Hello,

We sell home therapy equipment under our own brand and have it built under contract. We'd like you to design a soft pneumatic rehabilitation glove for people whose hand has gone weak or clenched after a stroke. We start with the right hand, size L: hands 160 to 180 mm long and 70 to 90 mm across the palm. We expect to sell 20,000 a year.

The glove must curl the fingers and thumb into a fist, then draw them open to straight or a little past it, in no more than 5 s each way. It should help hold a ball or a glass, which we count as 0.1 kg a digit. A therapist must be able to exercise any digit alone while the others stay put. Expect half an hour's use a day for a year, indoors.

It runs from the table-top pump unit that we already sell. That has one port, a barb for hose of 4 mm bore. It works at +100 kPa and -60 kPa, never passes +150 or -80 kPa, and moves 5 L/min. The glove needs at least 0.7 m of hose to reach it.

Tired arms have to carry this, so keep it under 200 g. With the hand open, nothing on the fingers should stand more than 25 mm above the glove's cloth, or it catches on sleeves. A carer should get it onto a clenched hand within three minutes.

We need to buy it at about 28 euros, without the pump unit. Our contract maker moulds plastics and rubber, machines and bends metal, cuts and sews textiles, and does light assembly. It has the usual suppliers for films, foams, tubing, fasteners, springs, motors, valves and electronics.

Regards

---

**What 0.1 kg asks of a finger**

The middle finger is the worst case. From the knuckle to the last support on the fingertip I have about 94 mm, so 0.98 N asks 0.092 N m. With the glove's own parts and the worst pose I design for 0.12 N m, in closing and in opening. A clenched hand may resist with more, and the brief gives no figure for that, so the buyer must be asked for one.

The air must therefore push and pull. A flat bladder on the back of the finger curls it well but can't draw it open. A moulded silicone finger would open only by its own stiffness, and it is heavy: 115 mm long with about 200 mm² of rubber, it weighs some 26 g, or 130 g for five. A thin corrugated tube does both. Pressure lengthens it while the cloth beneath holds it back, so the digit curls. Vacuum packs the folds and pulls it straight. Such a tube weighs about 6 g.

Neighbouring fingers set the diameter. The tubes' bases stand about 20 mm apart, so the folds are 18 mm over their crests, with roots of 11.6 mm. The mean of the wall's middle at crest and root is 14.25 mm, an area of 160 mm². That gives 16 N at 100 kPa, 24 N at 150 and 9.6 N at -60.

The lever is the tube's height. If it lay on the cloth, its axis would be 11 mm above the skin, and vacuum would give 9.6 × 11 = 105 N mm, too little. At the 25 mm limit the lever would be 18 mm, but a group that curls 45° must then lengthen by 14 mm instead of 11, and the folds' life is already the tightest point. I put the axis 12 mm above 2 mm of cloth. A lever of 14 mm gives 0.223 N m at 100 kPa and 0.134 at -60. The folds stand 21 mm above the cloth.

**Folds that must stretch and also pack**

The folds come in groups of four between plain necks, and the digit bends at each group. The long fingers have seven groups, the little finger six and the thumb five. The first group of each finger lies on the back of the hand. Six joints of 45° give a long finger 270°, of which 210° is past straight. The little finger has five of 48° and the thumb five of 35°.

At 45° the necks move from 15 to 15 + 14 × 0.785 = 26 mm apart. The folds must span 19 mm, and eight flanks 3.2 mm deep hold 26 mm. The middle finger has the same folds on a 17 mm pitch.

Material decides whether this works. I estimate that the folds take 0.07 N m of the torque in an elastomer of 25 MPa, which leaves 0.153. Ordinary LDPE is about eight times as stiff and would take more than the air gives. I choose an olefin elastomer, an ultra-low-density polyethylene of 80 Shore A. It stands under LDPE in the parts list with its grade written out, because plain LDPE must not be used. The flanks average 0.55 mm, so 150 kPa bends them with 0.15 × 3.2² / (2 × 0.55²) = 2.5 MPa, against a strength of 15.

A core's 17 mm crests would have to be dragged out through 10 mm necks, group after group, so the tubes are blow-moulded, with their tips shut. That leaves one opening a digit. There an HDPE nipple is welded in: olefin to olefin, with no clamp.

**Holding a tube that wants to jump off**

A curled tube under pressure lifts off the finger. At the peak, a ring in a 45° bend sees 2 × 24 × sin 22.5° = 18 N. A sewn cloth tunnel would rub on the folds and let the tube wander. I use small acetal feet, tacked to the cloth like buttons, and bands that snap over the necks. One foot serves all 40 places and one band 35 of them, so two moulds make 75 pieces a glove. Three of the bands stand behind the long fingers' nipples, round the hoses there. Five tip caps take the thrust at the fingertips.

A band is springy, and a hand laid on its side pushes it with about 5 N. Its barbs therefore carry claws that hook up at 45° behind a lip of the foot, so that lift draws the legs inward. The bands narrow from 7 mm at the sole to 6 at the crown. When a group is bent back 12°, that leaves 7.1 mm at the top for four rims of 1.7 mm. There the folds meet and end the opening stroke. The middle finger's longer pitch leaves 2 mm more, so its stop comes later.

The hinge is the cloth itself. Strips of stock neoprene tape, 22 mm wide and 26 over the outer thumb, carry the thrust. Nylon patches spread it under each cap, and a nylon splice takes it past the thumb's seam. The hand goes into an open wrap of 3 mm neoprene with a hook-tape flap, and only the fingertips enter pockets. A closed glove would have to be dragged over clenched fingers. Panels are die-cut and sewn, since 20,000 a year pays for dies.

**One hose, five digits**

The pump unit has one port, but each digit must work alone. Five small solenoid valves of about 15 g would take 75 g of the 200, bring wires to the hand and use up much of the price. A hand-turned stopcock for each digit does the job, and when shut it traps the air and holds that digit softly.

A bare tapered plug needs closer mouldings than I want to pay for. I put a silicone liner between a PP body and an HDPE plug. It is squeezed from 0.9 to 0.75 mm, seals with an estimated 0.5 MPa against 0.15 of air, and holds the setting by friction. I estimate 35 N mm greased and 80 dry. On a 27 mm handle even the dry figure is 3 N at each tip.

Behind the wrist a 61 × 30 × 15 mm ABS case holds a distributor with six barbs. Its lid is solvent-cemented, and two screws close the case. The four finger tubes leave forward. The thumb's leaves at the rear and loops round to its stopcock. No tube at a stopcock bends tighter than a radius of 11.5 mm. The two rear notches grip their hoses by 0.4 mm, to keep tugs off the barbs. All tubing has 4 mm bore and is bought by the metre; the supply hose is about 0.8 m long.

All sewing comes first, feet included. The air line is pushed together on the bench and tested for leaks, then laid in the feet and snapped down. A tip cap has a gap on the thumb's side for a blade that frees it.

**Against the brief**

- Fist, and open to straight or past: missed in opening, which can go too far. The long fingers curl 210° past straight; whether every tip reaches the palm is to be tested. The strength of opening is to be tested too: 0.134 N m against 0.12 is a thin margin on a clenched hand, and packing the folds takes some of it near the end of the stroke. The folds allow a long finger 60° of summed bend back as drawn, 72° if the group at the knuckle packs too, and the middle one more, so the wearer's joints may end the stroke first. That can strain a weak finger, and the brief asks for only a little past straight. Before release, and before vacuum opens any wearer's hand, the bands and tip caps need stops that meet there, within the 25 mm and tried at -80 kPa on a dummy hand. The model doesn't have these stops. The angle at which they meet has to be worked out together with the rings' spacing. On the same cloth, a group stopped at 3° back instead of 12° holds its necks 17 mm apart and not 15, so the folds, the strokes and the way the fingers close side by side must be set anew. The stops must also pass over folds 21 mm high, bear about 7 N each at -80 kPa, suit the middle finger's longer pitch, and clear the long fingers' second base bands, which stand only 1.4 mm behind the first.
- 0.1 kg a digit: to be tested. I estimate 0.153 N m in a grip against 0.12, but only 0.13 in a tight fist, where the folds take more.
- 5 s a stroke: to be tested. Curled tubes and hose hold about 120 cm³, so 100 kPa takes 240 cm³ of free air, or 2.9 s at 5 L/min. The pump slows as pressure rises. Opening draws out less than 120 cm³ once vented, or 1.4 s at full flow.
- Digits alone: a stopcock each, by hand. How still a shut digit stays isn't shown: its leakage and the give of its trapped air are to be measured.
- The pump's limits of +150 and -80 kPa: to be tested. I estimate that the middle finger's tube caves in at about -100 kPa.
- A year's use: to be tested. At 10 s a cycle that is about 66,000 cycles. I estimate local strains of 40 % at the fold roots in a grip and 70 % in the worst tight fist at 100 kPa, with more at 150, and expect some set. This is the design's weakest point. The grade's fatigue life at these strains has to be found before release, and if it is too short, the root radius of 0.25 mm must grow.
- Under 200 g: 180 g by estimate, to be weighed.
- 25 mm above the cloth: met, 21 mm.
- Hose and pump port: met, 0.8 m against 0.7, and 4 mm bore.
- Hand sizes, and three minutes to put on: to be tested on hands at both ends of the range.
- 28 euros: not costed. The maker has still to price it, with its 80 bar tacks. Hand stopcocks, shared feet and bands, stock tape and the forgiving liner serve it.

Two more points stay open. The strip carries 24 N on 44 mm², or 0.55 MPa, and any stretch costs curl. Neoprene and jersey do stretch, so each strip needs a woven tape along it that doesn't; the model has none yet. Near 150 kPa a group that is held straight may also bow sideways by a couple of millimetres; its clearance from the next tube has to be worked out.

design.py (build123d, millimetres) builds the pieces and their assembly, and ends with product, the parts list, where each made piece names the folder of its shop programs. Its other words: bodies: what moves as one, the first standing still; joins: how the copies of a body hold; joints: a tree, each at 0 in the pose drawn; stops: copies that meet at the end of a range; springs: their two ends; cables: drawn only; order: each copy with the way it comes from, and how far; show: about six seconds of the product at work; stands: false if it is held, hung or bolted down; mounted: what a wall, door or bench holds; slings: cloth or cord fast to two bodies; yearly: how many are made in a year; spec: the ratings, loads, sizes and flows of such a product; drives: what moves each axis; tools: tool points with their payload. Part 1 of 2:

FILE: design.py
"""Soft pneumatic rehabilitation glove, right hand, size L, as worn with the hand drawn open by vacuum."""
import math
from functools import cache

from build123d import *

# The glove's own frame: x toward the little finger, y toward the fingertips, z = 0 on the back of the hand.
WORN = Pos(0, 0, 82)
DRAFT, LEAD_IN, PLAY, ROOT_R = 1, 0.3, 0.15, 0.4  # of all mouldings

# Bellows: one blow-moulded tube a digit, with groups of four folds between plain necks
BELLOWS_GRADE = "olefin TPE (ethylene-octene, an ultra-low-density PE), 80 Shore A, modulus 25 MPa, strength 15 MPa at 700 % of stretch"
CREST_D, ROOT_D, FOLDS = 18, 11.6, 4
NECK_WALL, ROOT_WALL, CREST_WALL, WALL_RAMP = 0.8, 0.6, 0.5, 1  # as blown from a programmed parison
RIM_R, GROOVE_R = 0.85, 0.25  # of a fold's crest and root, on the mould's side; where the folds meet, a digit can open no further
PITCH, LONG_PITCH, PACKED = 15, 17, 7  # ring to ring under vacuum (the middle finger's is longer), and how much of that is folds
FOLD_PITCH = 2.4  # the folds are drawn free, as moulded, and not packed; a vented digit rests about straight
HIDDEN_CUT = 0.7  # the drawn lengths of a tube end this far from a band's middle
NOSE_D, NOSE_R = 13.2, 0.7  # the bead that shuts a tube's tip
BORE_D = ROOT_D - 2 * NECK_WALL

# Rings: a foot is sewn on like a button, and a band snaps over it round a neck of the tube
HEIGHT = 12  # the tube's axis above the cloth
RING_D, RING_W, WAIST_W, SKIRT_H, SKIRT_STEP = 15.6, 7, 15.3, 5.5, 0.4
CROWN_W, RING_EDGE = 6, 0.3  # a band narrows from its skirt to its crown
GAP_LOW, GAP_HIGH, GAP_WEB = 8, 16, 2.2  # a ring is open on the thumb's side; the web across the gap lets it snap on both sides
FLARE = 6  # of band and cradle toward both faces, so that the tube can bend
FOOT_H, FOOT_WALL, SOLE_T, LEDGE_Z = 7.3, 1.4, 1.7, 5.8
SNAP, SNAP_LAND, SNAP_RAMP = 0.5, 0.4, 1.4  # a band's two barbs catch so far under the foot's ledges
CLAW, CLAW_W, LEDGE_LIP = 0.8, 2, 0.25  # a claw in the middle of each barb reaches so far, and hooks up behind a lip of the ledge
CLAW_RISE = CLAW - LEDGE_LIP  # at 45 degrees, so that the tube's pull draws the band's legs in
FOOT_W = ROOT_D + 2 * SNAP
TACK_X, TACK_Y, TACK_HOLE = 2.8, 1.2, 1.5  # two bar tacks of bonded nylon through each foot's sole
CAP_NOSE, CAP_WALL, CAP_GAP_L = 6.8, 1.3, 5
NIPPLE_FLANGE_D, NIPPLE_FLANGE_T, NIPPLE_WALL = 13.4, 1.1, 1.3
SPIGOT_L, SPIGOT_LEAD = 5, 0.5  # welded into the tube's mouth
COLLAR_STEP = RING_W + NIPPLE_FLANGE_T + 2 * PLAY  # the long fingers have a second ring behind the first

# Barbs, all for tube of 4 mm bore
BARB_D, BARB_SHANK, BARB_NOSE, BARB_L, AIRWAY = 5, 4.5, 4.4, 7, 2.5
BARB_TIP, BARB_LEAD = 3.6, 0.7  # the lead-in, which enters the bore freely
TUBE_D, SLEEVE_D, TUBE_BORE = 6.5, 8, 4

# Stopcocks
BARREL_D, BARREL_H, BARREL_RIM_D, BARREL_RIM_H = 9.4, 13, 10.4, 1.4
PORT_D, PORT_L = 6.4, 5.6
SEAT_D, STEM_D, LINER_BORE, LINER_GRIP = 7.2, 5.7, 5.5, 0.1  # plug and seat squeeze the liner by a sixth
LINER_FLOOR, LINER_TOP, LINER_PORT, TOOTH_W, TOOTH_H = -4.5, 2.6, 3, 2, 1  # it grows 1.1 into the 2 under the collar, and fills 80 % of its gland
NECK_D, NECK_Z, LEDGE_D = 4.5, -3, 4.8
CATCH, CATCH_H, PRONG_T, SLIT = 0.35, 1.6, 0.85, 1  # four barbed prongs snap under the body's ledge
HUB_D, HUB_H, HOLLOW_D, CORE_D = 10, 4.5, 5, 3.6
HUB_Z, CATCH_Z = BARREL_H / 2 + PLAY, -BARREL_H / 2 - PLAY
HANDLE_L, WING_ROOT, WING_TIP, WING_H, WING_R, WING_BLEND, HANDLE_EDGE = 27, 4.4, 3.6, 3.4, 1.4, 4, 0.8
LUG_W, LUG_H, QUARTER_TURN = 35, 2, 90  # the stops: two lugs, so many degrees wide, in notches of the rim

# Manifold
BOX_L, BOX_W, BOX_H, BOX_WALL = 61, 30, 15, 1.8
COVER_H, COVER_BEVEL, COVER_EDGE, BASE_EDGE = 4, 2, 0.8, 2
LIP_H, LIP_T = 1.5, 1.2
PORT_Z = 7.6
OUTLET_X = (-23.25, -7.75, 7.75, 23.25)
THUMB_PORT_X, INLET_X = -4.2, 4.2
CHAMBER_L, CHAMBER_W, CHAMBER_H, CHAMBER_WALL = 53, 7, 8, 1.3  # its ends stand clear of the cover
LID_T, LID_SPIGOT, CEMENT_GAP = 1.2, 2, 0.05
SCREW_X, SCREW_Y, SCREW_D, SCREW_L, SCREW_SEAT, BOSS_Z = 16, -8.3, 2.2, 6.5, 5, 6.4
CRADLE_X, REAR_RIB_X, RIB_T, STAY_T = 16, 10, 1, 1.2
HOSE_PINCH = 0.4  # the two rear notches grip their hoses, so that no tug or bend reaches the barbs
CHAMBER_R, CHAMBER_INNER_R, HEAD_D, HEAD_H = 1.5, 0.8, 4.2, 1.8
MANIFOLD = Pos(5.5, -74, 2.5) * Rot(0, 0, -2)

# Cloth: jersey-faced neoprene
CLOTH_T, WRAP_T, POCKET_T, TAPE_T, STAY_CLOTH_T = 2, 3, 1.5, 1, 0.5  # stock sheet
STRIP_W, THUMB_W, THUMB_SHIFT = 22, 26, 4  # the thumb's tube lies off the middle of its strip
TIP_L, THUMB_TIP_L = 17, 16  # from the last foot to the end of the cloth
NAIL_Y, TIP_DROOP, STRIP_R = 8.5, 14, 20  # ahead of the cap the cloth droops over the nail
LAP_EDGE, LAP_TAIL, LAP_RAMP, LAP_R = 6.5, 4, 60, 0.5  # a strip's root is lapped under the hand's cloth, which ends this far behind a foot
STAY_L, STAY_W = 12, 18
SPLICE_L, SPLICE_W, SPLICE_ROWS = 18, 20, (-7.5, -5, 5, 7.5)  # woven nylon under the thumb's black-to-blue seam, and the rows that sew it on
POCKET_BACK, POCKET_DEEP, POCKET_R, POCKET_RIM, PULP_R, PULP_Y = 5, 22, 9, 1.3, 95, -20
CUFF_Y, SEAM_Y = -53, 10.5
BINDING_W, BINDING_T, BINDING_LAP = 7, 5, 5
HOOK_L, HOOK_W = 26, 10
FLAP_HOOK_L, FLAP_HOOK_W = 28, 20
TAB_L, TAB_W, TAB_SEWN, TAB_LIFT = 38, 16, 10, 8
BAND_Y, BAND_W = -29, 16
THREAD_D, STITCH, STITCH_W, RIB_PITCH = 0.5, 1.8, 2, 1
MESH_AT, MESH_SIDE, MESH_PITCH = (27, 30), 20, 1.6  # the coarse weave on the palm, between the flap and the thumb's ball; its square corner on the wrap's pattern

# Digits
STRAIGHT_GROUPS, BENT_BACK = 2, 12  # under vacuum the first two groups of folds lie straight, and each further one is bent back


def facet(x, y, z, heading, roll, rise=0):
    """A flat of the hand: through a point, headed so far toward the thumb, and rolled toward the little finger."""
    return Pos(x, y, z) * Rot(0, 0, heading) * Rot(rise, 0, 0) * Rot(0, roll, 0)


BACK = facet(0, 0, 0, 0, 0)
INDEX_SIDE = facet(-5.5, 4, 0, 11, -8)
LITTLE_SIDE = facet(34.5, 0, 0, -13, 6)
THUMB_SIDE = facet(-33, -23, -13, 31, -40, -14)
THENAR = THUMB_SIDE * facet(-15, 0, 0, 1, -55)
ULNAR = LITTLE_SIDE * facet(24, -13, 0, -3, 60)
HEEL = ULNAR * facet(23, 0, 0, -8, 68)
PALM = facet(10, CUFF_Y, -41, 0, 171)
FLAP = PALM * Pos(0, 0, WRAP_T + TAPE_T)
ROUND_THE_HAND = (PALM, THENAR, THUMB_SIDE, INDEX_SIDE, BACK, LITTLE_SIDE, ULNAR, HEEL, FLAP)
HAND_RADII = (14, 11, 12, 25, 25, 10, 9, 16)
SIDE_HOOK = ULNAR * facet(13, 13.5, TAPE_T, -8, 0)
WEB_TAB = THUMB_SIDE * facet(25, 28, CLOTH_T, -20, 0)
WEB_HOOK = WEB_TAB * Rot(-TAB_LIFT, 0, 0) * Pos(0, 4 + HOOK_L / 2 - TAB_L, -CLOTH_T)
FLAP_HOOK = FLAP * Pos(7, 18, -WRAP_T) * Rot(0, 0, 90)

# A finger's first group lies on the back of the hand; it stretches the wrap a little, and here the others take its stroke
DIGITS = {  # base ring, ring pitch, groups of folds, the first group that is a joint
    "thumb": (THUMB_SIDE, PITCH, 5, 0),
    "index": (INDEX_SIDE * facet(-10, 0.5, 0, 2, 0), PITCH, 7, 1),
    "middle": (facet(3.5, 5, 0, 7, 0), LONG_PITCH, 7, 1),
    "ring": (facet(23, 4.5, 0, -10, 0), PITCH, 7, 1),
    "little": (LITTLE_SIDE * facet(11.5, -13.5, 0, -2, 0), PITCH, 6, 1),
}
FINGERS = ("index", "middle", "ring", "little")
LONG_FINGERS = FINGERS[:3]
STOPCOCKS = {  # place, and how far its handle stands from open; no tube to or from one bends tighter than a radius of 11.5
    "thumb": (facet(-40.4, -59.6, 13, -32, 44, -31), 88),
    "index": (facet(-17, -41, 9.8, -4, -8, -1), 87),
    "middle": (facet(1.4, -38.2, 13.4, -12, 2, 4), 75),
    "ring": (facet(19, -37.2, 12, -10, 12, 1), 86),
    "little": (facet(35.2, -44, 10, -20, 45, 2), 69),
}
THUMB_LOOP = ((-7, -108, 11), (-21, -134, 14), (-49, -141, 21), (-68, -120, 28), (-61, -94, 30))
COIL_AT, COIL_D, COIL_QUARTERS, COIL_START = (55, -128), 100, 8, -80
HOSE_DROP = ((13, -150, -24),)  # how the hose falls to its coil


def step(pitch, bend):
    """From one ring's foot to the next."""
    return Pos(0, pitch / 2, HEIGHT) * Rot(bend, 0, 0) * Pos(0, pitch / 2, -HEIGHT)


def bend_of(k):
    """How far group k of a digit is bent back."""
    return BENT_BACK * (k >= STRAIGHT_GROUPS)


@cache
def feet(digit):
    """The places of a digit's feet, from its base ring to its cap."""
    base, pitch, groups, _ = DIGITS[digit]
    places = [base]
    for k in range(groups):
        places.append(places[-1] * step(pitch, bend_of(k)))
    return places


def point(place, x=0, y=0, z=0):
    return (place * Pos(x, y, z)).position


def way(place, x=0, y=0, z=0):
    return point(place, x, y, z) - place.position


def rounded(corners, closed=True):
    """A line through corners (x, y) or (x, y, radius)."""
    spots, edges, ends = [Vector(*c[:2]) for c in corners], [], []
    for k, (corner, at) in enumerate(zip(corners, spots)):
        if len(corner) < 3 or not closed and k in (0, len(spots) - 1):
            ends.append((at, at))
            continue
        back, on = (spots[k - 1] - at).normalized(), (spots[(k + 1) % len(spots)] - at).normalized()
        half, radius = math.radians(back.get_angle(on)) / 2, corner[2]
        ends.append((at + back * radius / math.tan(half), at + on * radius / math.tan(half)))
        edges.append(Edge.make_three_point_arc(ends[-1][0], at + (back + on).normalized() * radius * (1 / math.sin(half) - 1), ends[-1][1]))
    pairs = zip(ends, ends[1:] + ends[:closed])
    return Wire(edges + [Edge.make_line(a[1], b[0]) for a, b in pairs if (a[1] - b[0]).length > 1e-6])


class Pattern:
    """A flat cloth pattern and how it lies on the hand: on flats, and rolled from one to the next (a negative radius is hollow)."""

    def __init__(self, flats, radii, thickness):
        self.thickness, self.frames, self.folds, self.corners = thickness, [flats[0]], [], []
        for a, b, radius in zip(map(Plane, flats), map(Plane, flats[1:]), radii):
            along, angle = a.z_dir.cross(b.z_dir).normalized(), a.z_dir.get_angle(b.z_dir)
            across = along.cross(a.z_dir)
            centre = a.origin - a.z_dir * radius
            centre += across * ((b.origin - centre).dot(b.z_dir) - radius) / across.dot(b.z_dir)
            start = Plane(centre + a.z_dir * radius, across * math.copysign(1, radius), a.z_dir).location
            # a fold: its frame in the flat (x runs over it), its width there, its angle and the radius of the outer face
            self.folds.append((self.frames[-1].inverse() * start, math.radians(angle) * abs(radius - thickness / 2), angle, radius))
            self.frames.append(self.rolled(len(self.folds) - 1, 1))

    def rolled(self, k, share):
        """Where the flat lies at that share of fold k."""
        fold, width, angle, radius = self.folds[k]
        turn = Rot(0, math.copysign(angle * share, radius), 0)
        return self.frames[k] * fold * Pos(0, 0, -radius) * turn * Pos(-width * share, 0, radius) * fold.inverse()

    def on(self, k, spot, *radius):
        """The pattern's point under a spot on flat k."""
        flat = point(self.frames[k].inverse(), *spot)
        return (flat.X, flat.Y, *radius)

    def over(self, k, y, share=0.5, *radius):
        """The pattern's point at that share of fold k, so far along the hand."""
        fold, width = self.folds[k][:2]
        line = self.rolled(k, share) * fold * Pos(width * share, 0)
        flat = point(fold, width * share, (y - line.position.Y) / way(line, y=1).Y)
        return (flat.X, flat.Y, *radius)

    def worn(self, spot):
        """The place on the hand of a point of the pattern."""
        for k, (fold, width, _, _) in enumerate(self.folds):
            if (past := point(fold.inverse(), *spot).X) < width:
                return self.rolled(k, max(past / width, 0)) * Pos(*spot)
        return self.frames[-1] * Pos(*spot)

    def notch(self, k, digit):
        """Corners of the notch, from right to left, in which a digit's strip comes up from under this cloth."""
        first = DIGITS[digit][3]
        foot, (width, shift, _) = feet(digit)[first + 1], strip_sizes(digit, first)
        return [self.on(k, point(foot, shift + side * width / 2, -LAP_EDGE)) for side in (1, -1)]

    def faces(self):
        """The outer face as worn, flat by flat and fold by fold."""
        rest, faces = Face(rounded(self.corners)), []
        for k, (fold, width, angle, radius) in enumerate(self.folds):
            before, inside, after = (fold * Pos(x) * Rectangle(w, 999, align=(Align.MIN, Align.CENTER)) for x, w in ((-999, 999), (0, width), (width, 999)))
            faces += [self.frames[k] * face for face in (rest - inside - after).faces()]
            middle = self.rolled(k, 0.5) * fold * Pos(width / 2, 0)
            for face in (rest - before - after).faces():
                edges = []
                for edge in face.edges():
                    spots = [point(middle.inverse() * self.worn(edge @ (i / 8))) for i in range(9)]
                    spots = [Vector(spot.X, spot.Y) for spot in spots]
                    chord = (spots[-1] - spots[0]).normalized()
                    straight = all(chord.cross(spot - spots[0]).length < 5e-5 for spot in spots)
                    edges.append(Edge.make_line(spots[0], spots[-1]) if straight else Edge.make_spline(spots))
                prism = Pos(0, 0, -50) * Solid.extrude(Face(Wire(edges)), (0, 0, 100))
                arc = Edge.make_three_point_arc((-radius, -400, -radius), (0, -400, 0), (radius, -400, -radius))
                roll = (Face.extrude(arc, (0, 800, 0)) & prism).faces()[0]
                faces.append(middle * (roll if roll.normal_at().Z > 0 else -roll))
            rest = rest - before - inside
        faces += [self.frames[-1] * face for face in rest.faces()]
        return faces

    def solid(self):
        faces = self.faces()
        with BuildPart() as cloth:
            add([Solid.thicken(face, -self.thickness) for face in faces])
        return cloth.part


# ---------------------------------------------------------------- cloth
def strip_sizes(digit, k):
    """The width of a digit's strip under group k, how far it lies off the tube's middle, and its length beyond the last foot."""
    width = THUMB_W if digit == "thumb" and k >= STRAIGHT_GROUPS else STRIP_W
    return (width, THUMB_SHIFT - (THUMB_W - width) / 2, THUMB_TIP_L) if digit == "thumb" else (width, 0, TIP_L)


@cache
def wrap_pattern():
    """One length of loop-faced neoprene: from the palm round the thumb's ball, over the back, and across the palm again as the flap."""
    p, thumb, little = Pattern(ROUND_THE_HAND, HAND_RADII, WRAP_T), feet("thumb")[STRAIGHT_GROUPS], feet("little")[STRAIGHT_GROUPS]
    p.cuff = [p.over(k, CUFF_Y, share, 30) for k, share in ((0, 0.1), (0, 0.9), (1, 0.5), (2, 0.5), (3, 0.5), (4, 0.5), (5, 0.5), (6, 0.5), (7, 0.5))]
    p.flap = [p.on(8, (-14, CUFF_Y + 5, -49), 16), p.on(8, (-14, -13, -49), 16), p.on(8, (25, -13, -43), 40), p.over(7, 1, 0, 40), p.over(6, 10, 0, 20), p.over(5, 23, 1, 8), p.over(5, 24, 0.3)]
    p.thenar = [p.on(2, point(thumb, THUMB_SHIFT - THUMB_W / 2, -3)), p.over(1, -14, 0, 15), p.over(0, -14, 0, 30), p.on(0, (0, -20, -43))]
    p.gusset = [p.over(0, -19, 0.5), p.over(0, CUFF_Y + BINDING_LAP, 0)]  # the seam down the thumb's ball
    p.corners = [p.on(0, (18, CUFF_Y, -39), 5), *p.cuff, *p.flap, p.on(5, point(little, STRIP_W / 2)), *p.notch(5, "little"), p.on(5, point(little, -STRIP_W / 2)),
                 *(p.over(k, SEAM_Y, share) for k in (4, 3, 2) for share in (1, 0)), p.on(2, point(thumb, THUMB_SHIFT + THUMB_W / 2)),
                 p.on(2, point(thumb, THUMB_SHIFT - THUMB_W / 2 + STRIP_W)), *p.notch(2, "thumb"), *p.thenar, p.on(0, (18, -25, -39), 5)]
    return p


@cache
def panel_pattern():
    """The blue cloth over the knuckles and the thumb's web."""
    p, half = Pattern(ROUND_THE_HAND[2:6], HAND_RADII[2:5], CLOTH_T), STRIP_W / 2
    thumb, index, middle, ring, little = (feet(digit)[STRAIGHT_GROUPS] for digit in DIGITS)
    p.seam = [p.on(0, point(thumb, THUMB_SHIFT + THUMB_W / 2)), *(p.over(k, SEAM_Y, share) for k in range(3) for share in (0, 1)), p.on(3, point(little, -half))]
    p.webs = [[p.on(3, point(little, -half, 9)), p.on(2, point(ring, half))], [p.on(2, point(ring, -half, 8)), p.on(2, point(middle, half, 5))],
              [p.on(1, point(index, -half, 6)), p.over(0, 28, 0, 4), p.on(0, point(thumb, THUMB_SHIFT + THUMB_W / 2 + 1, 14))]]
    p.corners = [*p.seam, *p.webs[0], *p.notch(2, "ring"), *p.webs[1], *p.notch(2, "middle"), p.notch(1, "index")[1], *p.webs[2]]
    return p


@cache
def strip_pattern(digit, k):
    """The length of a digit's strip between feet k and k + 1. The first has the lap, the last the round tip."""
    (_, pitch, count, first), (width, shift, tip) = DIGITS[digit], strip_sizes(digit, k)
    left, right, there = shift - width / 2, shift + width / 2, step(pitch, bend_of(k))
    flats, radii, start, end, corner = [Pos()], [], 0, there, ()
    if k == first:
        cover = CLOTH_T if digit in LONG_FINGERS else WRAP_T
        flats, radii, start = [Pos(0, 0, -cover), Pos(0, pitch - LAP_EDGE + LAP_R, -cover) * Rot(LAP_RAMP, 0, 0), there], [-LAP_R, LAP_R + CLOTH_T], -LAP_TAIL
    elif bend_of(k):
        flats, radii = [Pos(), there], [-STRIP_R]
    if k == count - 1:
        nail = there * Pos(0, NAIL_Y) * Rot(-TIP_DROOP, 0, 0)
        flats, radii, end, corner = flats + [nail], radii + [STRIP_R], nail * Pos(0, tip - NAIL_Y), (width / 2 - 0.1,)
    p = Pattern(flats, radii, CLOTH_T)
    p.right, p.left = [(right, start), p.on(-1, point(end, right), *corner)], [p.on(-1, point(end, left), *corner), (left, start)]
    p.corners = p.right + p.left
    return p


def make_strip(digit, k):
    return strip_pattern(digit, k).solid()


@cache
def strap_pattern():
    """Sewn to the palm side; its round tab hooks on the little finger's side of the wrap."""
    lift = TAPE_T + CLOTH_T
    p = Pattern((ULNAR * Pos(0, 0, lift), HEEL * Pos(0, 0, lift), FLAP * Pos(0, 0, CLOTH_T)), [radius + lift for radius in HAND_RADII[6:]], CLOTH_T)
    tab = lambda x, y, radius: p.on(0, point(SIDE_HOOK, x, y), radius)
    p.corners = [tab(-6.5, -28, 8), tab(9.7, -28, 8), tab(9.7, -4, 2), p.on(2, (26, -32, -44), 3), p.on(2, (24, -17, -45), 3), p.over(1, -6, 0), tab(9.7, 14, 3), tab(-1, 15, 3), tab(-6.5, 20, 1)]
    return p


@cache
def band_pattern():
    """Woven elastic across the back, under the finger tubes."""
    p = Pattern([flat * Pos(0, 0, TAPE_T) for flat in ROUND_THE_HAND[3:6]], [radius + TAPE_T for radius in HAND_RADII[3:5]], TAPE_T)
    p.corners = [p.on(k, (x, BAND_Y + side * BAND_W / 2, 0), 2) for k, x, side in ((0, -9, -1), (2, 33, -1), (2, 33, 1), (0, -13, 1))]
    return p


@cache
def tab_pattern():
    """Sewn on over the thumb's web. Its round end stands up until it is pressed onto the wrap, where it hooks."""
    p, half = Pattern((Rot(-TAB_LIFT, 0, 0), Pos()), (-STRIP_R,), CLOTH_T), TAB_W / 2
    p.corners = [(-half, -TAB_L, half - 0.1), (half, -TAB_L, half - 0.1), p.on(1, (half, TAB_SEWN), 2), p.on(1, (-half, TAB_SEWN), 2)]
    return p


def patch_pattern(length, width, thickness=TAPE_T):
    """A flat patch of hook tape or woven nylon, along y."""
    p = Pattern([Pos()], (), thickness)
    p.corners = [(x * width / 2, y * length / 2, 2) for x, y in ((-1, -1), (1, -1), (1, 1), (-1, 1))]
    return p


PATTERNS = {
    "wrap": wrap_pattern,
    "back_panel": panel_pattern,
    "side_strap": strap_pattern,
    "web_strap": tab_pattern,
    "elastic_band": band_pattern,
    "hook_patch": lambda: patch_pattern(HOOK_L, HOOK_W),
    "flap_hook": lambda: patch_pattern(FLAP_HOOK_L, FLAP_HOOK_W),
    "stay_patch": lambda: patch_pattern(STAY_L, STAY_W, STAY_CLOTH_T),  # under each cap, where it spreads the tube's thrust into the strip
    "thumb_splice": lambda: patch_pattern(SPLICE_L, SPLICE_W, STAY_CLOTH_T),  # carries that thrust, 25 N at most, past the butt seam
}


def make_cloth(name):
    return PATTERNS[name]().solid()


def make_binding(corners, sense):
    """Elastic tape folded over an edge of the wrap."""
    wrap, edge, sections = wrap_pattern(), rounded(corners, closed=False), []
    count = round(edge.length / 4)
    with BuildSketch() as fold:
        with Locations((BINDING_W / 2 - BINDING_LAP, -WRAP_T / 2)):
            Ellipse(BINDING_W / 2, BINDING_T / 2)
        Rectangle(BINDING_W, WRAP_T, align=(Align.MAX, Align.MAX), mode=Mode.SUBTRACT)
    for k in range(count + 1):
        spot, ahead = edge @ (k / count), (edge @ min((k + 0.5) / count, 1)) - (edge @ max((k - 0.5) / count, 0))
        outward = Vector(ahead.Y, -ahead.X).normalized() * sense
        sections.append(wrap.worn(spot) * Plane((0, 0, 0), outward, outward.cross(Vector(0, 0, 1))).location * fold.face())
    with BuildPart() as binding:
        loft(sections)
    return binding.part


def make_cuff_binding():
    wrap = wrap_pattern()
    return make_binding([wrap.on(0, (-2, CUFF_Y, -43)), *wrap.cuff, *wrap.flap], 1)


def make_thumb_binding():
    return make_binding(wrap_pattern().thenar[:-1] + [wrap_pattern().on(0, (-17, -17.5, -45))], 1)


def pocket_form(pitch, width, tip, wall):
    """The fingertip that fills a pocket, with so much cloth over it; y = 0 at the last ring, z = 0 at the rim, the pulp up."""
    to_cap = step(pitch, BENT_BACK)
    back, ahead = point(to_cap).Y + POCKET_BACK, point(to_cap * Pos(0, NAIL_Y) * Rot(-TIP_DROOP, 0, 0), 0, tip - NAIL_Y).Y
    with BuildPart() as form:
        with BuildSketch(Plane.XY.offset(-POCKET_R)):
            with Locations((0, ahead - width / 2)):
                Circle(width / 2 + wall)
                Rectangle(width + 2 * wall, back + ahead - width / 2, align=(Align.CENTER, Align.MAX))
        extrude(amount=3 * POCKET_DEEP)
        with BuildSketch(Plane.YZ):
            with Locations((PULP_Y, POCKET_DEEP - PULP_R)):
                Circle(PULP_R - POCKET_T + wall)
        extrude(amount=width, both=True, mode=Mode.INTERSECT)
        fillet([edge for edge in form.faces().sort_by(Axis.Z)[-1].edges() if edge.center().Y > 1 - back], POCKET_R - POCKET_T + wall)
        split(bisect_by=Plane.XY)
    return form.part


def make_pocket(pitch, width, tip):
    """Stretch jersey, sewn round the edge of the strips and open toward the palm."""
    outside, inside = (pocket_form(pitch, width, tip, wall) for wall in (POCKET_T, 0))
    with BuildPart() as pocket:
        add(outside)
        add(inside, mode=Mode.SUBTRACT)
    return pocket.part


POCKETS = {"pocket": (PITCH, STRIP_W, TIP_L), "middle_pocket": (LONG_PITCH, STRIP_W, TIP_L), "thumb_pocket": (PITCH, THUMB_W, THUMB_TIP_L)}


# ---------------------------------------------------------------- actuators
def lean(depth):
    """What a mould's draft takes off a face over that depth."""
    return depth * math.tan(math.radians(DRAFT))


def turned(profile, axis=Axis.Y, place=Pos()):
    """A body of revolution from its (radius, station) profile, about y or z."""
    with BuildPart() as body:
        with BuildSketch(Plane.XY if axis == Axis.Y else Plane.XZ):
            with BuildLine():
                add(rounded(profile))
            make_face()
        revolve(axis=axis)
    return place * body.part


def barb(root):
    """The profile of a barb from its root to its tip."""
    crest = root + BARB_L / 2
    return [(BARB_SHANK / 2, root), (BARB_SHANK / 2, crest), (BARB_D / 2, crest), (BARB_NOSE / 2, root + BARB_L - BARB_LEAD), (BARB_TIP / 2, root + BARB_L)]


def fold_line(middle=0, root_wall=0, crest_wall=0):
    """The profile of the group of folds about that station: the tube's outer face, or with its walls the inner one."""
    rim, groove, line = RIM_R - crest_wall, GROOVE_R + root_wall, []
    for k in range(FOLDS):
        crest = middle + (k - (FOLDS - 1) / 2) * FOLD_PITCH
        for side in (-1, 1):
            line += [(ROOT_D / 2 - root_wall, crest + side * (FOLD_PITCH / 2 - groove), groove), (CREST_D / 2 - crest_wall, crest + side * rim, rim)][::-side]
    return line


def nose_line(middle=0, inset=0, neck=ROOT_D):
    """The profile of the bead that shuts a tube, ahead of the last foot's middle."""
    back, front, r = middle + RING_W / 2 + PLAY + inset, middle + CAP_NOSE - CAP_WALL - PLAY - inset, NOSE_D / 2 - inset
    return [(neck / 2, back), (r, back, NOSE_R - inset), (r, front, NOSE_R - inset), (0, front)]


def moulded_pitch(pitch):
    """From one group of a free tube to the next."""
    return pitch - PACKED + FOLDS * FOLD_PITCH


# A digit's bellows is one moulding with one opening. So that it can bend it is drawn in lengths: its mouth, each further
# group of folds, and its nose. The folds stand as moulded, a few tenths into the rings that they press on, and the necks are
# cut short where the bands hide them
def tube_length(start, end):
    """The group of folds about y = 0, with its necks to those stations."""
    half, root, bore = FOLDS * FOLD_PITCH / 2, ROOT_D / 2 - ROOT_WALL, BORE_D / 2
    outside = [(ROOT_D / 2, start), *fold_line(), (ROOT_D / 2, end)]
    inside = [(bore, start), (bore, -half - WALL_RAMP), (root, -half), *fold_line(0, ROOT_WALL, CREST_WALL), (root, half), (bore, half + WALL_RAMP), (bore, end)]
    return turned(outside + inside[::-1])


def make_bellows(pitch):
    return tube_length(HIDDEN_CUT - pitch / 2, pitch / 2 - HIDDEN_CUT)


def make_bellows_mouth():
    """The first group, with the neck that takes the nipple; it is trimmed at the base band's rear face."""
    return tube_length(-PITCH / 2 - RING_W / 2 - PLAY, PITCH / 2 - HIDDEN_CUT)


def make_bellows_nose():
    """Pushes on the cap's front wall, and under vacuum pulls on the shoulder behind it; y = 0 at the last foot."""
    outside, inside = ([(neck / 2, HIDDEN_CUT), *nose_line(0, inset, neck)] for inset, neck in ((0, ROOT_D), (ROOT_WALL, BORE_D)))
    return turned(outside + inside[::-1])


def arch(width, low):
    """A half circle about the tube's axis on straight sides, which go down to that height."""
    with BuildSketch(Plane.XZ) as outline:
        with BuildLine():
            Polyline((-width / 2, HEIGHT), (-width / 2 - lean(HEIGHT - low) / 2, low), (width / 2 + lean(HEIGHT - low) / 2, low), (width / 2, HEIGHT))
            ThreePointArc((width / 2, HEIGHT), (0, HEIGHT + width / 2), (-width / 2, HEIGHT))
        make_face()
    return outline.sketch


def ring_outline(waist):
    """A band or cap seen along the tube: round over it, with a skirt that hides the foot."""
    side = [(RING_D / 2, HEIGHT), (waist / 2, SKIRT_H + SKIRT_STEP), (waist / 2 + SKIRT_STEP, SKIRT_H), (waist / 2 + SKIRT_STEP, 0)]
    with BuildSketch(Plane.XZ) as outline:
        with BuildLine():
            Polyline(*side, *((-x, z) for x, z in side[::-1]))
            ThreePointArc((-RING_D / 2, HEIGHT), (0, HEIGHT + RING_D / 2), (RING_D / 2, HEIGHT))
        make_face()
    return outline.sketch


def foot_room():
    """The room for the foot inside a skirt, with its lead-in."""
    half = FOOT_W / 2 + PLAY
    side = [(half, FOOT_H + PLAY), (half + lean(FOOT_H) / 2, 2 * LEAD_IN), (half + 2 * LEAD_IN, -2 * LEAD_IN)]
    with BuildSketch(Plane.XZ) as room:
        Polygon(*((-x, z) for x, z in side), *side[::-1], align=None)
    return room.sketch


def snaps():
    """The two barbs inside a band or cap. They lie between the foot's end walls, which key them along the tube."""
    tip, root, top = ROOT_D / 2, FOOT_W / 2 + SNAP, LEDGE_Z - PLAY
    with BuildPart() as pair:
        with BuildSketch(Plane.XZ):
            Polygon((root, top), (tip, top), (tip, top - SNAP_LAND), (root, top - SNAP_LAND - 2 * SNAP_RAMP), align=None)
            mirror(about=Plane.YZ)
        extrude(amount=RING_W / 2 - FOOT_WALL - PLAY, both=True)
    return pair.solids()


def claws():
    """They keep a band's springy legs on the foot when the tube is pushed aside. A cap is stiff enough without them."""
    tip, lip, root, top = FOOT_W / 2 - CLAW, FOOT_W / 2 - LEDGE_LIP, FOOT_W / 2 + SNAP, LEDGE_Z - PLAY
    ramp = (root - tip) * SNAP_RAMP / SNAP
    with BuildPart() as pair:
        with BuildSketch(Plane.XZ):
            Polygon((root, top), (lip, top), (tip, top + CLAW_RISE), (tip, top - SNAP_LAND), (root, top - SNAP_LAND - ramp), align=None)
            mirror(about=Plane.YZ)
        extrude(amount=CLAW_W / 2, both=True)
    return pair.solids()


def claw_rooms():
    """A channel up each side of a foot, which ends in a groove behind the ledge's lip."""
    back, lip, width = FOOT_W / 2 - CLAW - PLAY, FOOT_W / 2 - LEDGE_LIP, CLAW_W + 2 * PLAY
    with BuildPart() as pair:
        with BuildSketch(Plane.XY.offset(LEDGE_Z)):
            with GridLocations(back + lip, 0, 2, 1):
                Rectangle(lip - back, width)
        extrude(amount=-LEDGE_Z, taper=-DRAFT / 2)
        with BuildSketch(Plane.XZ):
            Polygon((back, LEDGE_Z), (lip, LEDGE_Z), (back + PLAY, LEDGE_Z + CLAW_RISE), (back, LEDGE_Z + CLAW_RISE), align=None)
            mirror(about=Plane.YZ)
        extrude(amount=width / 2, both=True)
    return pair.solids()


def make_foot():
    """A cup with four holes in its sole for the thread, a cradle for the tube, and a ledge on each side."""
    inside, side, rooms = RING_W - 2 * FOOT_WALL, ROOT_D / 2 - PLAY, claw_rooms()
    flare = ROOT_D / 2 + RING_W * math.tan(math.radians(FLARE))
    cradle = turned([(0, -RING_W), (flare, -RING_W), (ROOT_D / 2, 0), (flare, RING_W), (0, RING_W)], place=Pos(0, 0, HEIGHT))
    with BuildPart() as foot:
        with BuildSketch(Plane.XY.offset(LEDGE_Z)) as plan:
            RectangleRounded(FOOT_W, RING_W, ROOT_R)
        extrude(amount=-LEDGE_Z, taper=DRAFT / 2)
        extrude(plan.sketch, FOOT_H - LEDGE_Z, taper=10 * DRAFT)
        with BuildSketch(Plane.XY.offset(LEDGE_Z)):
            with Locations((-side - 1, 0), (side + 1, 0)):
                Rectangle(2, inside)
        extrude(amount=-LEDGE_Z, taper=-DRAFT / 2, mode=Mode.SUBTRACT)
        with BuildSketch(Plane.XY.offset(SOLE_T)):
            RectangleRounded(2 * (side - FOOT_WALL), inside, ROOT_R)
        extrude(amount=FOOT_H, taper=-DRAFT / 2, mode=Mode.SUBTRACT)
        add([cradle, *rooms], mode=Mode.SUBTRACT)
        with GridLocations(2 * TACK_X, 2 * TACK_Y, 2, 2):
            Cylinder(TACK_HOLE / 2, 2 * SOLE_T, mode=Mode.SUBTRACT)
    return foot.part


def crown_relief():
    """What a ring's rear face loses from its sole to its crown, which gives the folds room as the tube bends back."""
    top = HEIGHT + RING_D / 2
    with BuildPart() as relief:
        with BuildSketch(Plane.YZ):
            Polygon((-RING_W / 2, 0), (-CROWN_W / 2, top), (-RING_W, top), (-RING_W, 0), align=None)
        extrude(amount=RING_D, both=True)
    return relief.part


def side_gap(depth):
    """The gap in a ring's thumb side, so far in from its rear face."""
    with BuildPart() as gap:
        with BuildSketch(Plane.XZ.offset(RING_W / 2 - depth)):
            with Locations((-RING_D / 2, (GAP_LOW + GAP_HIGH) / 2)):
                RectangleRounded(RING_D - ROOT_D / 2, GAP_HIGH - GAP_LOW, ROOT_R)
        extrude(amount=depth, taper=-DRAFT)
    return gap.part


def make_band():
    """Goes over a neck of the tube and snaps on a foot: it is pressed into the cloth until its claws hook in, and springs back."""
    outline, room, bore, barbs = ring_outline(WAIST_W), foot_room(), arch(ROOT_D, FOOT_H - 1), [*snaps(), *claws()]
    relief, gap = crown_relief(), side_gap((RING_W - GAP_WEB) / 2)
    with BuildPart() as band:
        extrude(outline, RING_W / 2, both=True, taper=DRAFT)
        add([relief, mirror(relief, Plane.XZ, mode=Mode.PRIVATE)], mode=Mode.SUBTRACT)
        chamfer([edge for edge in band.edges() if abs(edge.center().Y) > CROWN_W / 3 and edge.center().Z > SKIRT_H + 1 and edge.length > RING_W / 2], RING_EDGE)
        extrude(room, RING_W / 2, both=True, taper=-DRAFT, mode=Mode.SUBTRACT)
        extrude(bore, RING_W / 2, both=True, taper=-FLARE, mode=Mode.SUBTRACT)
        add([gap, mirror(gap, Plane.XZ, mode=Mode.PRIVATE)], mode=Mode.SUBTRACT)
        add(barbs)
    return band.part


def nose_chamber():
    """The room in a cap for the tube's nose, open toward the cloth."""
    back, front, top, section = RING_W / 2, CAP_NOSE - CAP_WALL, HEIGHT + RING_D / 2, arch(NOSE_D + PLAY, 0)
    with BuildPart() as chamber:
        extrude(section, CAP_NOSE, dir=(0, 1, 0))
        with BuildSketch(Plane.YZ):
            Polygon((back - lean(top) / 2, 0), (front + lean(top) / 2, 0), (front, top), (back, top), align=None)
        extrude(amount=RING_D, both=True, mode=Mode.INTERSECT)
    return chamber.part


def make_tip_cap():
    """A band with a shut chamber ahead of it. The gap on the thumb's side takes a blade that frees it from its foot."""
    outline, room, bore, barbs, chamber = ring_outline(RING_D), foot_room(), arch(ROOT_D, FOOT_H - 1), snaps(), nose_chamber()
    relief, gap = crown_relief(), side_gap(CAP_GAP_L)
    with BuildPart() as cap:
        extrude(outline, RING_W / 2, dir=(0, -1, 0), taper=DRAFT)
        extrude(outline, CAP_NOSE, dir=(0, 1, 0), taper=DRAFT / 2)
        chamfer(cap.faces().sort_by(Axis.Y)[-1].edges(), RING_EDGE)
        for section, taper in ((room, DRAFT / 2), (bore, FLARE / 2)):
            extrude(Pos(0, RING_W / 2) * section, RING_W, dir=(0, -1, 0), taper=-taper, mode=Mode.SUBTRACT)
        for cut in (chamber, relief, gap):
            add(cut, mode=Mode.SUBTRACT)
        add(barbs)
    return cap.part


def make_nipple():
    """Socket-welded into the tube's mouth: a hot mandrel sizes and melts the bore, and the spigot, melted too, goes in up to
    the flange, so that the joint needs no clamp. y = 0 on the base band's rear face, the hose's barb toward +y."""
    r, flange, tip = BORE_D / 2, NIPPLE_FLANGE_D / 2, -SPIGOT_L
    spigot = [(r - NIPPLE_WALL, tip), (r - SPIGOT_LEAD, tip), (r, tip + SPIGOT_LEAD), (r + lean(SPIGOT_L) / 2, 0)]
    return turned([*spigot, (flange, 0), (flange - lean(1), NIPPLE_FLANGE_T - lean(flange)), *barb(NIPPLE_FLANGE_T),
                   (AIRWAY / 2, NIPPLE_FLANGE_T + BARB_L), (AIRWAY / 2, -LEAD_IN), (r - NIPPLE_WALL + lean(tip), -LEAD_IN, ROOT_R)])


# ---------------------------------------------------------------- stopcocks
def drafted(diameter, z):
    """A point of a plug's stem, which has that diameter at the ports and half the usual draft."""
    return diameter / 2 + lean(z) / 2, z

def sector(start, sweep, inside, outside, low, high):
    """Part of a ring about z, from one angle on."""
    with BuildPart() as arc:
        with BuildSketch(Plane.XZ.rotated((0, 0, start))):
            Polygon((inside, low), (outside, low), (outside, high), (inside, high), align=None)
        revolve(axis=Axis.Z, revolution_arc=sweep)
    return arc.part


def teeth(width, bore):
    """Where a liner's two teeth lie in the floor of its seat."""
    with BuildPart() as pair:
        with BuildSketch(Plane.XY.offset(LINER_FLOOR)):
            Circle((SEAT_D - PLAY) / 2)
            Circle(bore / 2, mode=Mode.SUBTRACT)
            Rectangle(2 * SEAT_D, width, mode=Mode.INTERSECT)
        extrude(amount=-TOOTH_H)
    return pair.solids()


def make_stopcock_body():
    """A barrel with two barbed ports; the notches in its rim end the plug's quarter turn."""
    top, r, rim, ledge = BARREL_H / 2, BARREL_D / 2, BARREL_RIM_D / 2, LEDGE_D / 2
    mouth = SEAT_D / 2 + lean(top - LINER_TOP)
    barrel = turned([(0, -top), (rim, -top), (rim, BARREL_RIM_H - top), (r, BARREL_RIM_H - top, ROOT_R), (r, top - LUG_H - 1, ROOT_R), (rim, top - LUG_H - 1), (rim, top), (0, top)], Axis.Z)
    port = turned([(0, 0), (PORT_D / 2, 0), (PORT_D / 2, PORT_L), *barb(PORT_L), (0, PORT_L + BARB_L)])
    seat = turned([(0, -top), (ledge, -top), (ledge, LINER_FLOOR - LEAD_IN), (ledge + LEAD_IN, LINER_FLOOR), (SEAT_D / 2, LINER_FLOOR),
                   (SEAT_D / 2, LINER_TOP), (mouth, top - LEAD_IN), (mouth + LEAD_IN, top), (0, top)], Axis.Z)
    notches = [sector(turn - LUG_W / 2, QUARTER_TURN + LUG_W, 1, rim + 1, top - LUG_H, top) for turn in (0, 180)]
    pockets = teeth(TOOTH_W + PLAY, NECK_D)
    with BuildPart() as body:
        add([barrel, port, Rot(0, 0, 180) * port])
        add([seat, *notches, *pockets], mode=Mode.SUBTRACT)
        Cylinder(AIRWAY / 2, 2 * (PORT_L + BARB_L), rotation=(90, 0, 0), mode=Mode.SUBTRACT)
    return body.part


def make_stopcock_liner():
    """Seals round the ports with 0.5 MPa, and holds the plug's setting by friction: 35 N mm with its PFPE grease, 80 if run dry.
    Its teeth key it to the body."""
    # Such stopcocks mostly seal on a bare taper, which needs closer mouldings than these
    bore, r = LINER_BORE / 2, (SEAT_D + LINER_GRIP) / 2
    sleeve = turned([(bore, LINER_FLOOR), (r, LINER_FLOOR), (r, LINER_TOP), (bore + LEAD_IN, LINER_TOP), (bore, LINER_TOP - LEAD_IN)], Axis.Z)
    keys = teeth(TOOTH_W, LINER_BORE)
    with BuildPart() as liner:
        add([sleeve, *keys])
        Cylinder(LINER_PORT / 2, 2 * SEAT_D, rotation=(90, 0, 0), mode=Mode.SUBTRACT)
    return liner.part


def make_stopcock_plug():
    """Open when its wings lie along the tube (y). Its collar and its neck run in the body, its stem in the liner."""
    hub, crown, neck, hook, tip = HUB_Z, HUB_Z + HUB_H, NECK_D / 2, LEDGE_D / 2 + CATCH, CATCH_Z - CATCH_H
    collar, low = SEAT_D / 2 - PLAY, HUB_Z - LUG_H
    stem = turned([(0, crown), (HUB_D / 2 - 2 * lean(HUB_H), crown, HANDLE_EDGE), (HUB_D / 2, hub), (collar, hub), (collar, low), drafted(STEM_D, low),
                   drafted(STEM_D, NECK_Z + LEAD_IN), drafted(STEM_D - 2 * LEAD_IN, NECK_Z), (neck, NECK_Z), (neck, CATCH_Z), (hook, CATCH_Z), (hook, CATCH_Z - LEAD_IN), (neck, tip), (0, tip)], Axis.Z)
    hollows = [turned([(0, crown), (HOLLOW_D / 2, crown), (HOLLOW_D / 2 - LEAD_IN, hub + 1.5), (CORE_D / 2, hub + 1), (CORE_D / 2 - 2 * lean(hub), AIRWAY), (0, AIRWAY)], Axis.Z),
               turned([(0, tip), (neck - PRONG_T, tip), (neck - PRONG_T - lean(NECK_Z - tip), NECK_Z), (0, NECK_Z)], Axis.Z)]
    lugs = [sector(turn - LUG_W / 2, LUG_W, STEM_D / 2 + LEAD_IN, HUB_D / 2, low, hub) for turn in (0, 180)]
    side = [(HUB_D / 2 - 1, HUB_D / 4), (WING_ROOT / 2, HUB_D / 2 + 0.5, WING_BLEND), (WING_TIP / 2, HANDLE_L / 2, WING_R)]
    wing = side + [(-x, y, *radius) for x, y, *radius in side[::-1]]
    with BuildPart() as plug:
        with BuildSketch(Plane.XY.offset(hub)):
            with BuildLine():
                add(rounded(wing + [(-x, -y, *radius) for x, y, *radius in wing]))
            make_face()
        extrude(amount=WING_H, taper=2 * DRAFT)
        fillet(plug.faces().sort_by(Axis.Z)[-1].edges(), HANDLE_EDGE)
        add([stem, *lugs])
        add(hollows, mode=Mode.SUBTRACT)
        with BuildSketch(Plane.XY.offset(NECK_Z)):
            for turn in (-45, 45):
                Rectangle(SLIT, HUB_D, rotation=turn)
        extrude(amount=-BARREL_H, taper=-DRAFT, mode=Mode.SUBTRACT)
        Cylinder(AIRWAY / 2, HUB_D, rotation=(90, 0, 0), mode=Mode.SUBTRACT)
    return plug.part


# ---------------------------------------------------------------- manifold
PORTS = [Pos(x, 0, PORT_Z) for x in OUTLET_X] + [Pos(x, 0, PORT_Z) * Rot(0, 0, 180) for x in (THUMB_PORT_X, INLET_X)]
SCREWS = [(side * SCREW_X, SCREW_Y) for side in (-1, 1)]
RIM_Z, CHAMBER_Z, LID_Z = BOX_H - COVER_H, PORT_Z - CHAMBER_H / 2, PORT_Z + CHAMBER_H / 2


def make_distributor():
    """One chamber with six barbs: the inlet and the thumb's outlet behind, the four fingers' in front."""
    outlet = turned([(0, CHAMBER_W / 2 - 0.5), (BARB_SHANK / 2, CHAMBER_W / 2 - 0.5), *barb(CHAMBER_W / 2)[1:], (0, CHAMBER_W / 2 + BARB_L)])
    airway = turned([(0, 0), (AIRWAY / 2, 0), (AIRWAY / 2, CHAMBER_W / 2 + BARB_L), (0, CHAMBER_W / 2 + BARB_L)])
    with BuildPart() as distributor:
        with BuildSketch(Plane.XY.offset(PORT_Z)):
            RectangleRounded(CHAMBER_L, CHAMBER_W, CHAMBER_R)
        extrude(amount=CHAMBER_H / 2, both=True, taper=DRAFT)
        add([port * outlet for port in PORTS])
        with BuildSketch(Plane.XY.offset(LID_Z)):
            RectangleRounded(CHAMBER_L - 2 * CHAMBER_WALL, CHAMBER_W - 2 * CHAMBER_WALL, CHAMBER_INNER_R)
        extrude(amount=CHAMBER_WALL - CHAMBER_H, taper=DRAFT, mode=Mode.SUBTRACT)
        add([port * airway for port in PORTS], mode=Mode.SUBTRACT)
    return distributor.part


def make_distributor_lid():
    """Solvent-cemented all round, on the chamber's rim and on its own hollow spigot."""
    length, width = (size - 2 * (CHAMBER_WALL + CEMENT_GAP) for size in (CHAMBER_L, CHAMBER_W))
    with BuildPart() as lid:
        with BuildSketch():
            RectangleRounded(CHAMBER_L, CHAMBER_W, CHAMBER_R)
        extrude(amount=LID_T, taper=DRAFT)
        with BuildSketch():
            RectangleRounded(length, width, CHAMBER_INNER_R)
        extrude(amount=-LID_SPIGOT, taper=DRAFT)
        chamfer(lid.faces().sort_by(Axis.Z)[0].edges(), LEAD_IN)
        with BuildSketch(Plane.XY.offset(LID_T)):
            SlotOverall(length - 2 * LID_T, width - 2 * LID_T)
        extrude(amount=-LID_SPIGOT, taper=DRAFT, mode=Mode.SUBTRACT)
    return lid.part


def tube_slot(width):
    """A round-bottomed notch for a tube, through the manifold's wall."""
    r, high = width / 2, RIM_Z + 1 - PORT_Z
    with BuildPart() as slot:
        with BuildSketch(Plane.XZ.offset(-CHAMBER_W / 2 - 1)):
            Circle(r)
            Polygon((-r, 0), (r, 0), (r + 2 * lean(r), high), (-r - 2 * lean(r), high), align=None)
        extrude(amount=-BOX_W / 2)
    return slot.part


def tube_slots():
    return [port * tube_slot(TUBE_D + 2 * PLAY if k < len(OUTLET_X) else TUBE_D - HOSE_PINCH) for k, port in enumerate(PORTS)]


def make_manifold_base():
    """A tray that rides over the wrist on its tubes; the screws go in from below."""
    slots, boss, well = tube_slots(), HEAD_D / 2 + 1.4, HEAD_D / 2 + 0.2
    near, far = CHAMBER_W / 2 + PLAY, (BOX_W - BOX_WALL) / 2
    bosses = [turned([(0, 1), (boss + lean(BOSS_Z), 1), (boss, BOSS_Z), (0, BOSS_Z)], Axis.Z, Pos(*at)) for at in SCREWS]
    wells = [turned([(0, 0), (well + lean(SCREW_SEAT), 0), (well, SCREW_SEAT), (SCREW_D / 2 + PLAY, SCREW_SEAT), (SCREW_D / 2 + PLAY, BOSS_Z), (0, BOSS_Z)], Axis.Z, Pos(*at)) for at in SCREWS]
    with BuildPart() as base:
        with BuildSketch(Plane.XY.offset(RIM_Z)):
            SlotOverall(BOX_L, BOX_W)
        extrude(amount=-RIM_Z, taper=DRAFT)
        fillet(base.faces().sort_by(Axis.Z)[0].edges(), BASE_EDGE)
        with BuildSketch(Plane.XY.offset(RIM_Z)):
            SlotOverall(BOX_L - 2 * BOX_WALL, BOX_W - 2 * BOX_WALL)
        extrude(amount=BOX_WALL - RIM_Z, taper=DRAFT, mode=Mode.SUBTRACT)
        fillet(base.faces().filter_by(Plane.XY).sort_by(Axis.Z)[1].edges(), ROOT_R)
        with BuildSketch(Plane.XY.offset(BOX_WALL)):  # three ribs that carry the distributor
            with Locations((-CRADLE_X, 0), (0, 0), (CRADLE_X, 0)):
                Rectangle(RIB_T, CHAMBER_W - 1)
        extrude(amount=CHAMBER_Z - BOX_WALL, taper=DRAFT)
        with BuildSketch(Plane.XY.offset(BOX_WALL)):  # and stays from the walls that locate it and take the hoses' pull
            with Locations(*((side * x, end * (near + far) / 2) for x, end in ((CRADLE_X, 1), (REAR_RIB_X, -1)) for side in (-1, 1))):
                Rectangle(STAY_T, far - near)
        extrude(amount=BOSS_Z - BOX_WALL, taper=DRAFT / 2)
        add(bosses)
        add(slots + wells, mode=Mode.SUBTRACT)
    return base.part


def make_manifold_cover():
    """Bevelled all round; its lip locates it, and the screws cut their threads in its bosses."""
    ceiling, boss, slots = BOX_H - BOX_WALL, SCREW_D + 0.1, tube_slots()
    bosses = [turned([(0.4 * SCREW_D, BOSS_Z), (boss - lean(ceiling - BOSS_Z), BOSS_Z), (boss, ceiling + 0.1), (0, ceiling + 0.1), (0, ceiling - 0.4), (0.4 * SCREW_D, ceiling - 0.4)], Axis.Z, Pos(*at)) for at in SCREWS]
    lip = 2 * (BOX_WALL + PLAY)
    with BuildPart() as cover:
        with BuildSketch(Plane.XY.offset(RIM_Z)):
            SlotOverall(BOX_L - lip, BOX_W - lip)
        extrude(amount=-LIP_H, taper=5)
        add(slots, mode=Mode.SUBTRACT)
        with BuildSketch(Plane.XY.offset(RIM_Z)):
            SlotOverall(BOX_L, BOX_W)
        extrude(amount=COVER_H, taper=math.degrees(math.atan(COVER_BEVEL / COVER_H)))
        fillet(cover.faces().sort_by(Axis.Z)[-1].edges(), COVER_EDGE)
        with BuildSketch(Plane.XY.offset(RIM_Z - LIP_H)):
            SlotOverall(BOX_L - lip - 2 * LIP_T, BOX_W - lip - 2 * LIP_T)
        extrude(amount=ceiling - RIM_Z + LIP_H, taper=3, mode=Mode.SUBTRACT)
        fillet(cover.faces().filter_by(Plane.XY).sort_by(Axis.Z)[-2].edges(), ROOT_R)
        with BuildSketch(Plane.XY.offset(ceiling)):  # ribs that keep the distributor down
            with Locations((-CRADLE_X, 0), (CRADLE_X, 0)):
                Rectangle(RIB_T, CHAMBER_W - 1)
        extrude(amount=LID_Z + LID_T + PLAY - ceiling, taper=DRAFT)
        add(bosses)
    return cover.part


def make_screw():
    """Pan-head screw for plastics."""
    return turned([(0, HEAD_H), (HEAD_D / 3, HEAD_H), (HEAD_D / 2, 1), (HEAD_D / 2, 0), (SCREW_D / 2, 0), (SCREW_D / 2, 1.8 - SCREW_L), (0.2, -SCREW_L), (0, -SCREW_L)], Axis.Z)


# ---------------------------------------------------------------- tubes
def nipple_place(digit):
    return feet(digit)[0] * Pos(0, -RING_W / 2 - PLAY, HEIGHT) * Rot(0, 0, 180)


def swelling(diameter):
    """What a tube gains outside where it is stretched over a barb."""
    r, crest = diameter / 2, math.sqrt(diameter ** 2 - TUBE_BORE ** 2 + BARB_D ** 2) / 2
    return turned([(r - PLAY, 0), (crest, 0), (crest, BARB_L / 2 + 1, BARB_L), (r - PLAY, BARB_L - PLAY)])


def make_tube(diameter, start, end, through=(), straight=BARB_L, coil=(), swollen=()):
    """Soft tube from the root of one barb to the root of another, or on into a coil; each place has its barb along y."""
    swellings = [place * swelling(diameter) for place in swollen]
    leaves, arrives = point(start, y=straight), point(end, y=BARB_L)
    third = (arrives - leaves).length / 3
    with BuildLine() as path:
        Line(start.position, leaves)
        if through:
            last = Spline(leaves, *through, arrives, tangents=(way(start, y=1), way(end, y=-1)))
        else:
            last = Bezier(leaves, leaves + way(start, y=third), arrives + way(end, y=third), arrives)
        if not coil:
            Line(arrives, end.position)
        for spot in coil:
            last = TangentArc(last @ 1, spot, tangent=last % 1)
    with BuildPart() as tube:
        with BuildSketch(Plane(start.position, z_dir=way(start, y=1))):
            Circle(diameter / 2)
            Circle(TUBE_BORE / 2, mode=Mode.SUBTRACT)
        sweep(path=path.wire())
        for ring in swellings:
            add(ring)
    return tube.part


def port_root(k):
    return MANIFOLD * PORTS[k] * Pos(0, CHAMBER_W / 2)


def make_branch(digit):
    """From the manifold to a digit's stopcock."""
    stopcock = STOPCOCKS[digit][0] * Rot(0, 0, 180) * Pos(0, PORT_L)
    if digit == "thumb":
        return make_tube(TUBE_D, port_root(4), stopcock, THUMB_LOOP, (BOX_W - CHAMBER_W) / 2, swollen=[stopcock])
    return make_tube(TUBE_D, port_root(FINGERS.index(digit)), stopcock, swollen=[stopcock])


def make_sleeve(digit):
    """From a stopcock to its actuator."""
    ends = STOPCOCKS[digit][0] * Pos(0, PORT_L), nipple_place(digit) * Pos(0, NIPPLE_FLANGE_T)
    return make_tube(SLEEVE_D, *ends, swollen=ends)


def coil_place(quarters):
    """A place on the hose's coil, which sinks by a hose's thickness each turn; y points back along the hose."""
    drop = TUBE_D + 0.5
    height = TUBE_D / 2 - WORN.position.Z + (COIL_QUARTERS - quarters) / 4 * drop
    return Pos(*COIL_AT, height) * Rot(0, 0, COIL_START + 90 * quarters) * Pos(COIL_D / 2, 0) * Rot(0, 0, 180) * Rot(math.degrees(math.atan(drop / math.pi / COIL_D)), 0, 0)


def make_supply_hose():
    """Its free end goes on the pump unit's 4 mm hose barb."""
    return make_tube(TUBE_D, port_root(5), coil_place(0) * Pos(0, -BARB_L), HOSE_DROP, (BOX_W - CHAMBER_W) / 2, [coil_place(k + 1).position for k in range(COIL_QUARTERS)])


# ---------------------------------------------------------------- where the copies stand
def groups(pitch):
    """(digit, k) of each group of folds at that pitch, between feet k and k + 1; group 0 belongs to the mouth."""
    return [(digit, k) for digit, (_, its_pitch, count, _) in DIGITS.items() if its_pitch == pitch for k in range(1, count)]


def bellows_place(digit, k):
    """Half way between the middles of two bands; the mouth's neck begins at the nipple's flange."""
    if k == 0:
        return feet(digit)[0] * Pos(0, PITCH / 2, HEIGHT)
    half_bend = bend_of(k) / 2
    return feet(digit)[k] * Pos(0, 0, HEIGHT) * Rot(half_bend, 0, 0) * Pos(0, DIGITS[digit][1] / 2 * math.cos(math.radians(half_bend)))


def foot_place(digit, k):
    """Foot k of a digit; -1 is the second base ring."""
    return feet(digit)[0] * Pos(0, -COLLAR_STEP) if k < 0 else feet(digit)[k]


def lengths(*digits):
    """The lengths of strip that are bent back, all but the last."""
    return [(digit, k) for digit in digits for k in range(STRAIGHT_GROUPS, DIGITS[digit][2] - 1)]


def pocket_place(digit):
    return feet(digit)[-2] * Pos(THUMB_SHIFT * (digit == "thumb"), 0, POCKET_RIM) * Rot(0, 180, 0)


RINGS = [(digit, k) for digit in DIGITS for k in range(-(digit in LONG_FINGERS), DIGITS[digit][2])]
CAPS = [(digit, DIGITS[digit][2]) for digit in DIGITS]
SPLICE = feet("thumb")[STRAIGHT_GROUPS] * Pos(strip_sizes("thumb", 0)[1], 0)  # the middle of the thumb's black-to-blue seam
ALIKE = ("index", "ring", "little")  # these share their strips beyond the root, and their pockets
last = lambda *digits: [(digit, DIGITS[digit][2] - 1) for digit in digits]
STRIPS = {  # where the lengths of each shape lie
    "Root strip": [("index", 1), ("ring", 1)],
    "Middle root strip": [("middle", 1)],
    "Little root strip": [("little", 1)],
    "Thumb root strip": [("thumb", 0)],
    "Thumb ball strip": [("thumb", 1)],
    "Strip": lengths(*ALIKE),
    "Middle strip": lengths("middle"),
    "Thumb strip": lengths("thumb"),
    "Tip strip": last(*ALIKE),
    "Middle tip strip": last("middle"),
    "Thumb tip strip": last("thumb"),
}

if __name__ == "__main__":
    foot, band, cap, nipple = make_foot(), make_band(), make_tip_cap(), make_nipple()
    mouth, bellows, long_bellows, nose = make_bellows_mouth(), make_bellows(PITCH), make_bellows(LONG_PITCH), make_bellows_nose()
    body, liner, plug, screw = make_stopcock_body(), make_stopcock_liner(), make_stopcock_plug(), make_screw()
    cloth = {name: make_cloth(name) for name in PATTERNS} | {name: make_pocket(*sizes) for name, sizes in POCKETS.items()}
    tape = {name: make_strip(*places[0]) for name, places in STRIPS.items()}
    assembly = Compound(children=[
        WORN * cloth["wrap"],  # Wrap-1
        WORN * cloth["back_panel"],  # Back panel-1
        WORN * make_cuff_binding(),  # Cuff binding-1
        WORN * make_thumb_binding(),  # Thumb binding-1
        WORN * cloth["elastic_band"],  # Elastic band-1
        WORN * cloth["side_strap"],  # Side strap-1
        WORN * WEB_TAB * cloth["web_strap"],  # Web strap-1
        *[WORN * place * cloth["hook_patch"] for place in (SIDE_HOOK, WEB_HOOK)],  # Hook patch
        WORN * FLAP_HOOK * cloth["flap_hook"],  # Flap hook-1
        *[WORN * foot_place(*at) * tape["Root strip"] for at in STRIPS["Root strip"]],  # Root strip
        *[WORN * foot_place(*at) * tape["Middle root strip"] for at in STRIPS["Middle root strip"]],  # Middle root strip
        *[WORN * foot_place(*at) * tape["Little root strip"] for at in STRIPS["Little root strip"]],  # Little root strip
        *[WORN * foot_place(*at) * tape["Thumb root strip"] for at in STRIPS["Thumb root strip"]],  # Thumb root strip
        *[WORN * foot_place(*at) * tape["Thumb ball strip"] for at in STRIPS["Thumb ball strip"]],  # Thumb ball strip
        *[WORN * foot_place(*at) * tape["Strip"] for at in STRIPS["Strip"]],  # Strip
        *[WORN * foot_place(*at) * tape["Middle strip"] for at in STRIPS["Middle strip"]],  # Middle strip
        *[WORN * foot_place(*at) * tape["Thumb strip"] for at in STRIPS["Thumb strip"]],  # Thumb strip
        *[WORN * foot_place(*at) * tape["Tip strip"] for at in STRIPS["Tip strip"]],  # Tip strip
        *[WORN * foot_place(*at) * tape["Middle tip strip"] for at in STRIPS["Middle tip strip"]],  # Middle tip strip
        *[WORN * foot_place(*at) * tape["Thumb tip strip"] for at in STRIPS["Thumb tip strip"]],  # Thumb tip strip
        *[WORN * foot_place(*at) * Pos(0, 0, -CLOTH_T) * cloth["stay_patch"] for at in CAPS],  # Stay patch
        WORN * SPLICE * Pos(0, 0, -CLOTH_T) * cloth["thumb_splice"],  # Thumb splice-1
        *[WORN * pocket_place(digit) * cloth["pocket"] for digit in ALIKE],  # Pocket
        WORN * pocket_place("middle") * cloth["middle_pocket"],  # Middle pocket-1
        WORN * pocket_place("thumb") * cloth["thumb_pocket"],  # Thumb pocket-1
        *[WORN * foot_place(*at) * foot for at in RINGS + CAPS],  # Foot
        *[WORN * foot_place(*at) * band for at in RINGS],  # Band
        *[WORN * foot_place(*at) * cap for at in CAPS],  # Tip cap
        *[WORN * bellows_place(digit, 0) * mouth for digit in DIGITS],  # Bellows mouth
        *[WORN * bellows_place(*at) * bellows for at in groups(PITCH)],  # Bellows
        *[WORN * bellows_place(*at) * long_bellows for at in groups(LONG_PITCH)],  # Long bellows
        *[WORN * foot_place(*at) * Pos(0, 0, HEIGHT) * nose for at in CAPS],  # Bellows nose
        *[WORN * nipple_place(digit) * nipple for digit in DIGITS],  # Inlet nipple
        *[WORN * place * body for place, _ in STOPCOCKS.values()],  # Stopcock body
        *[WORN * place * liner for place, _ in STOPCOCKS.values()],  # Stopcock liner
        *[WORN * place * Rot(0, 0, turn) * plug for place, turn in STOPCOCKS.values()],  # Stopcock plug
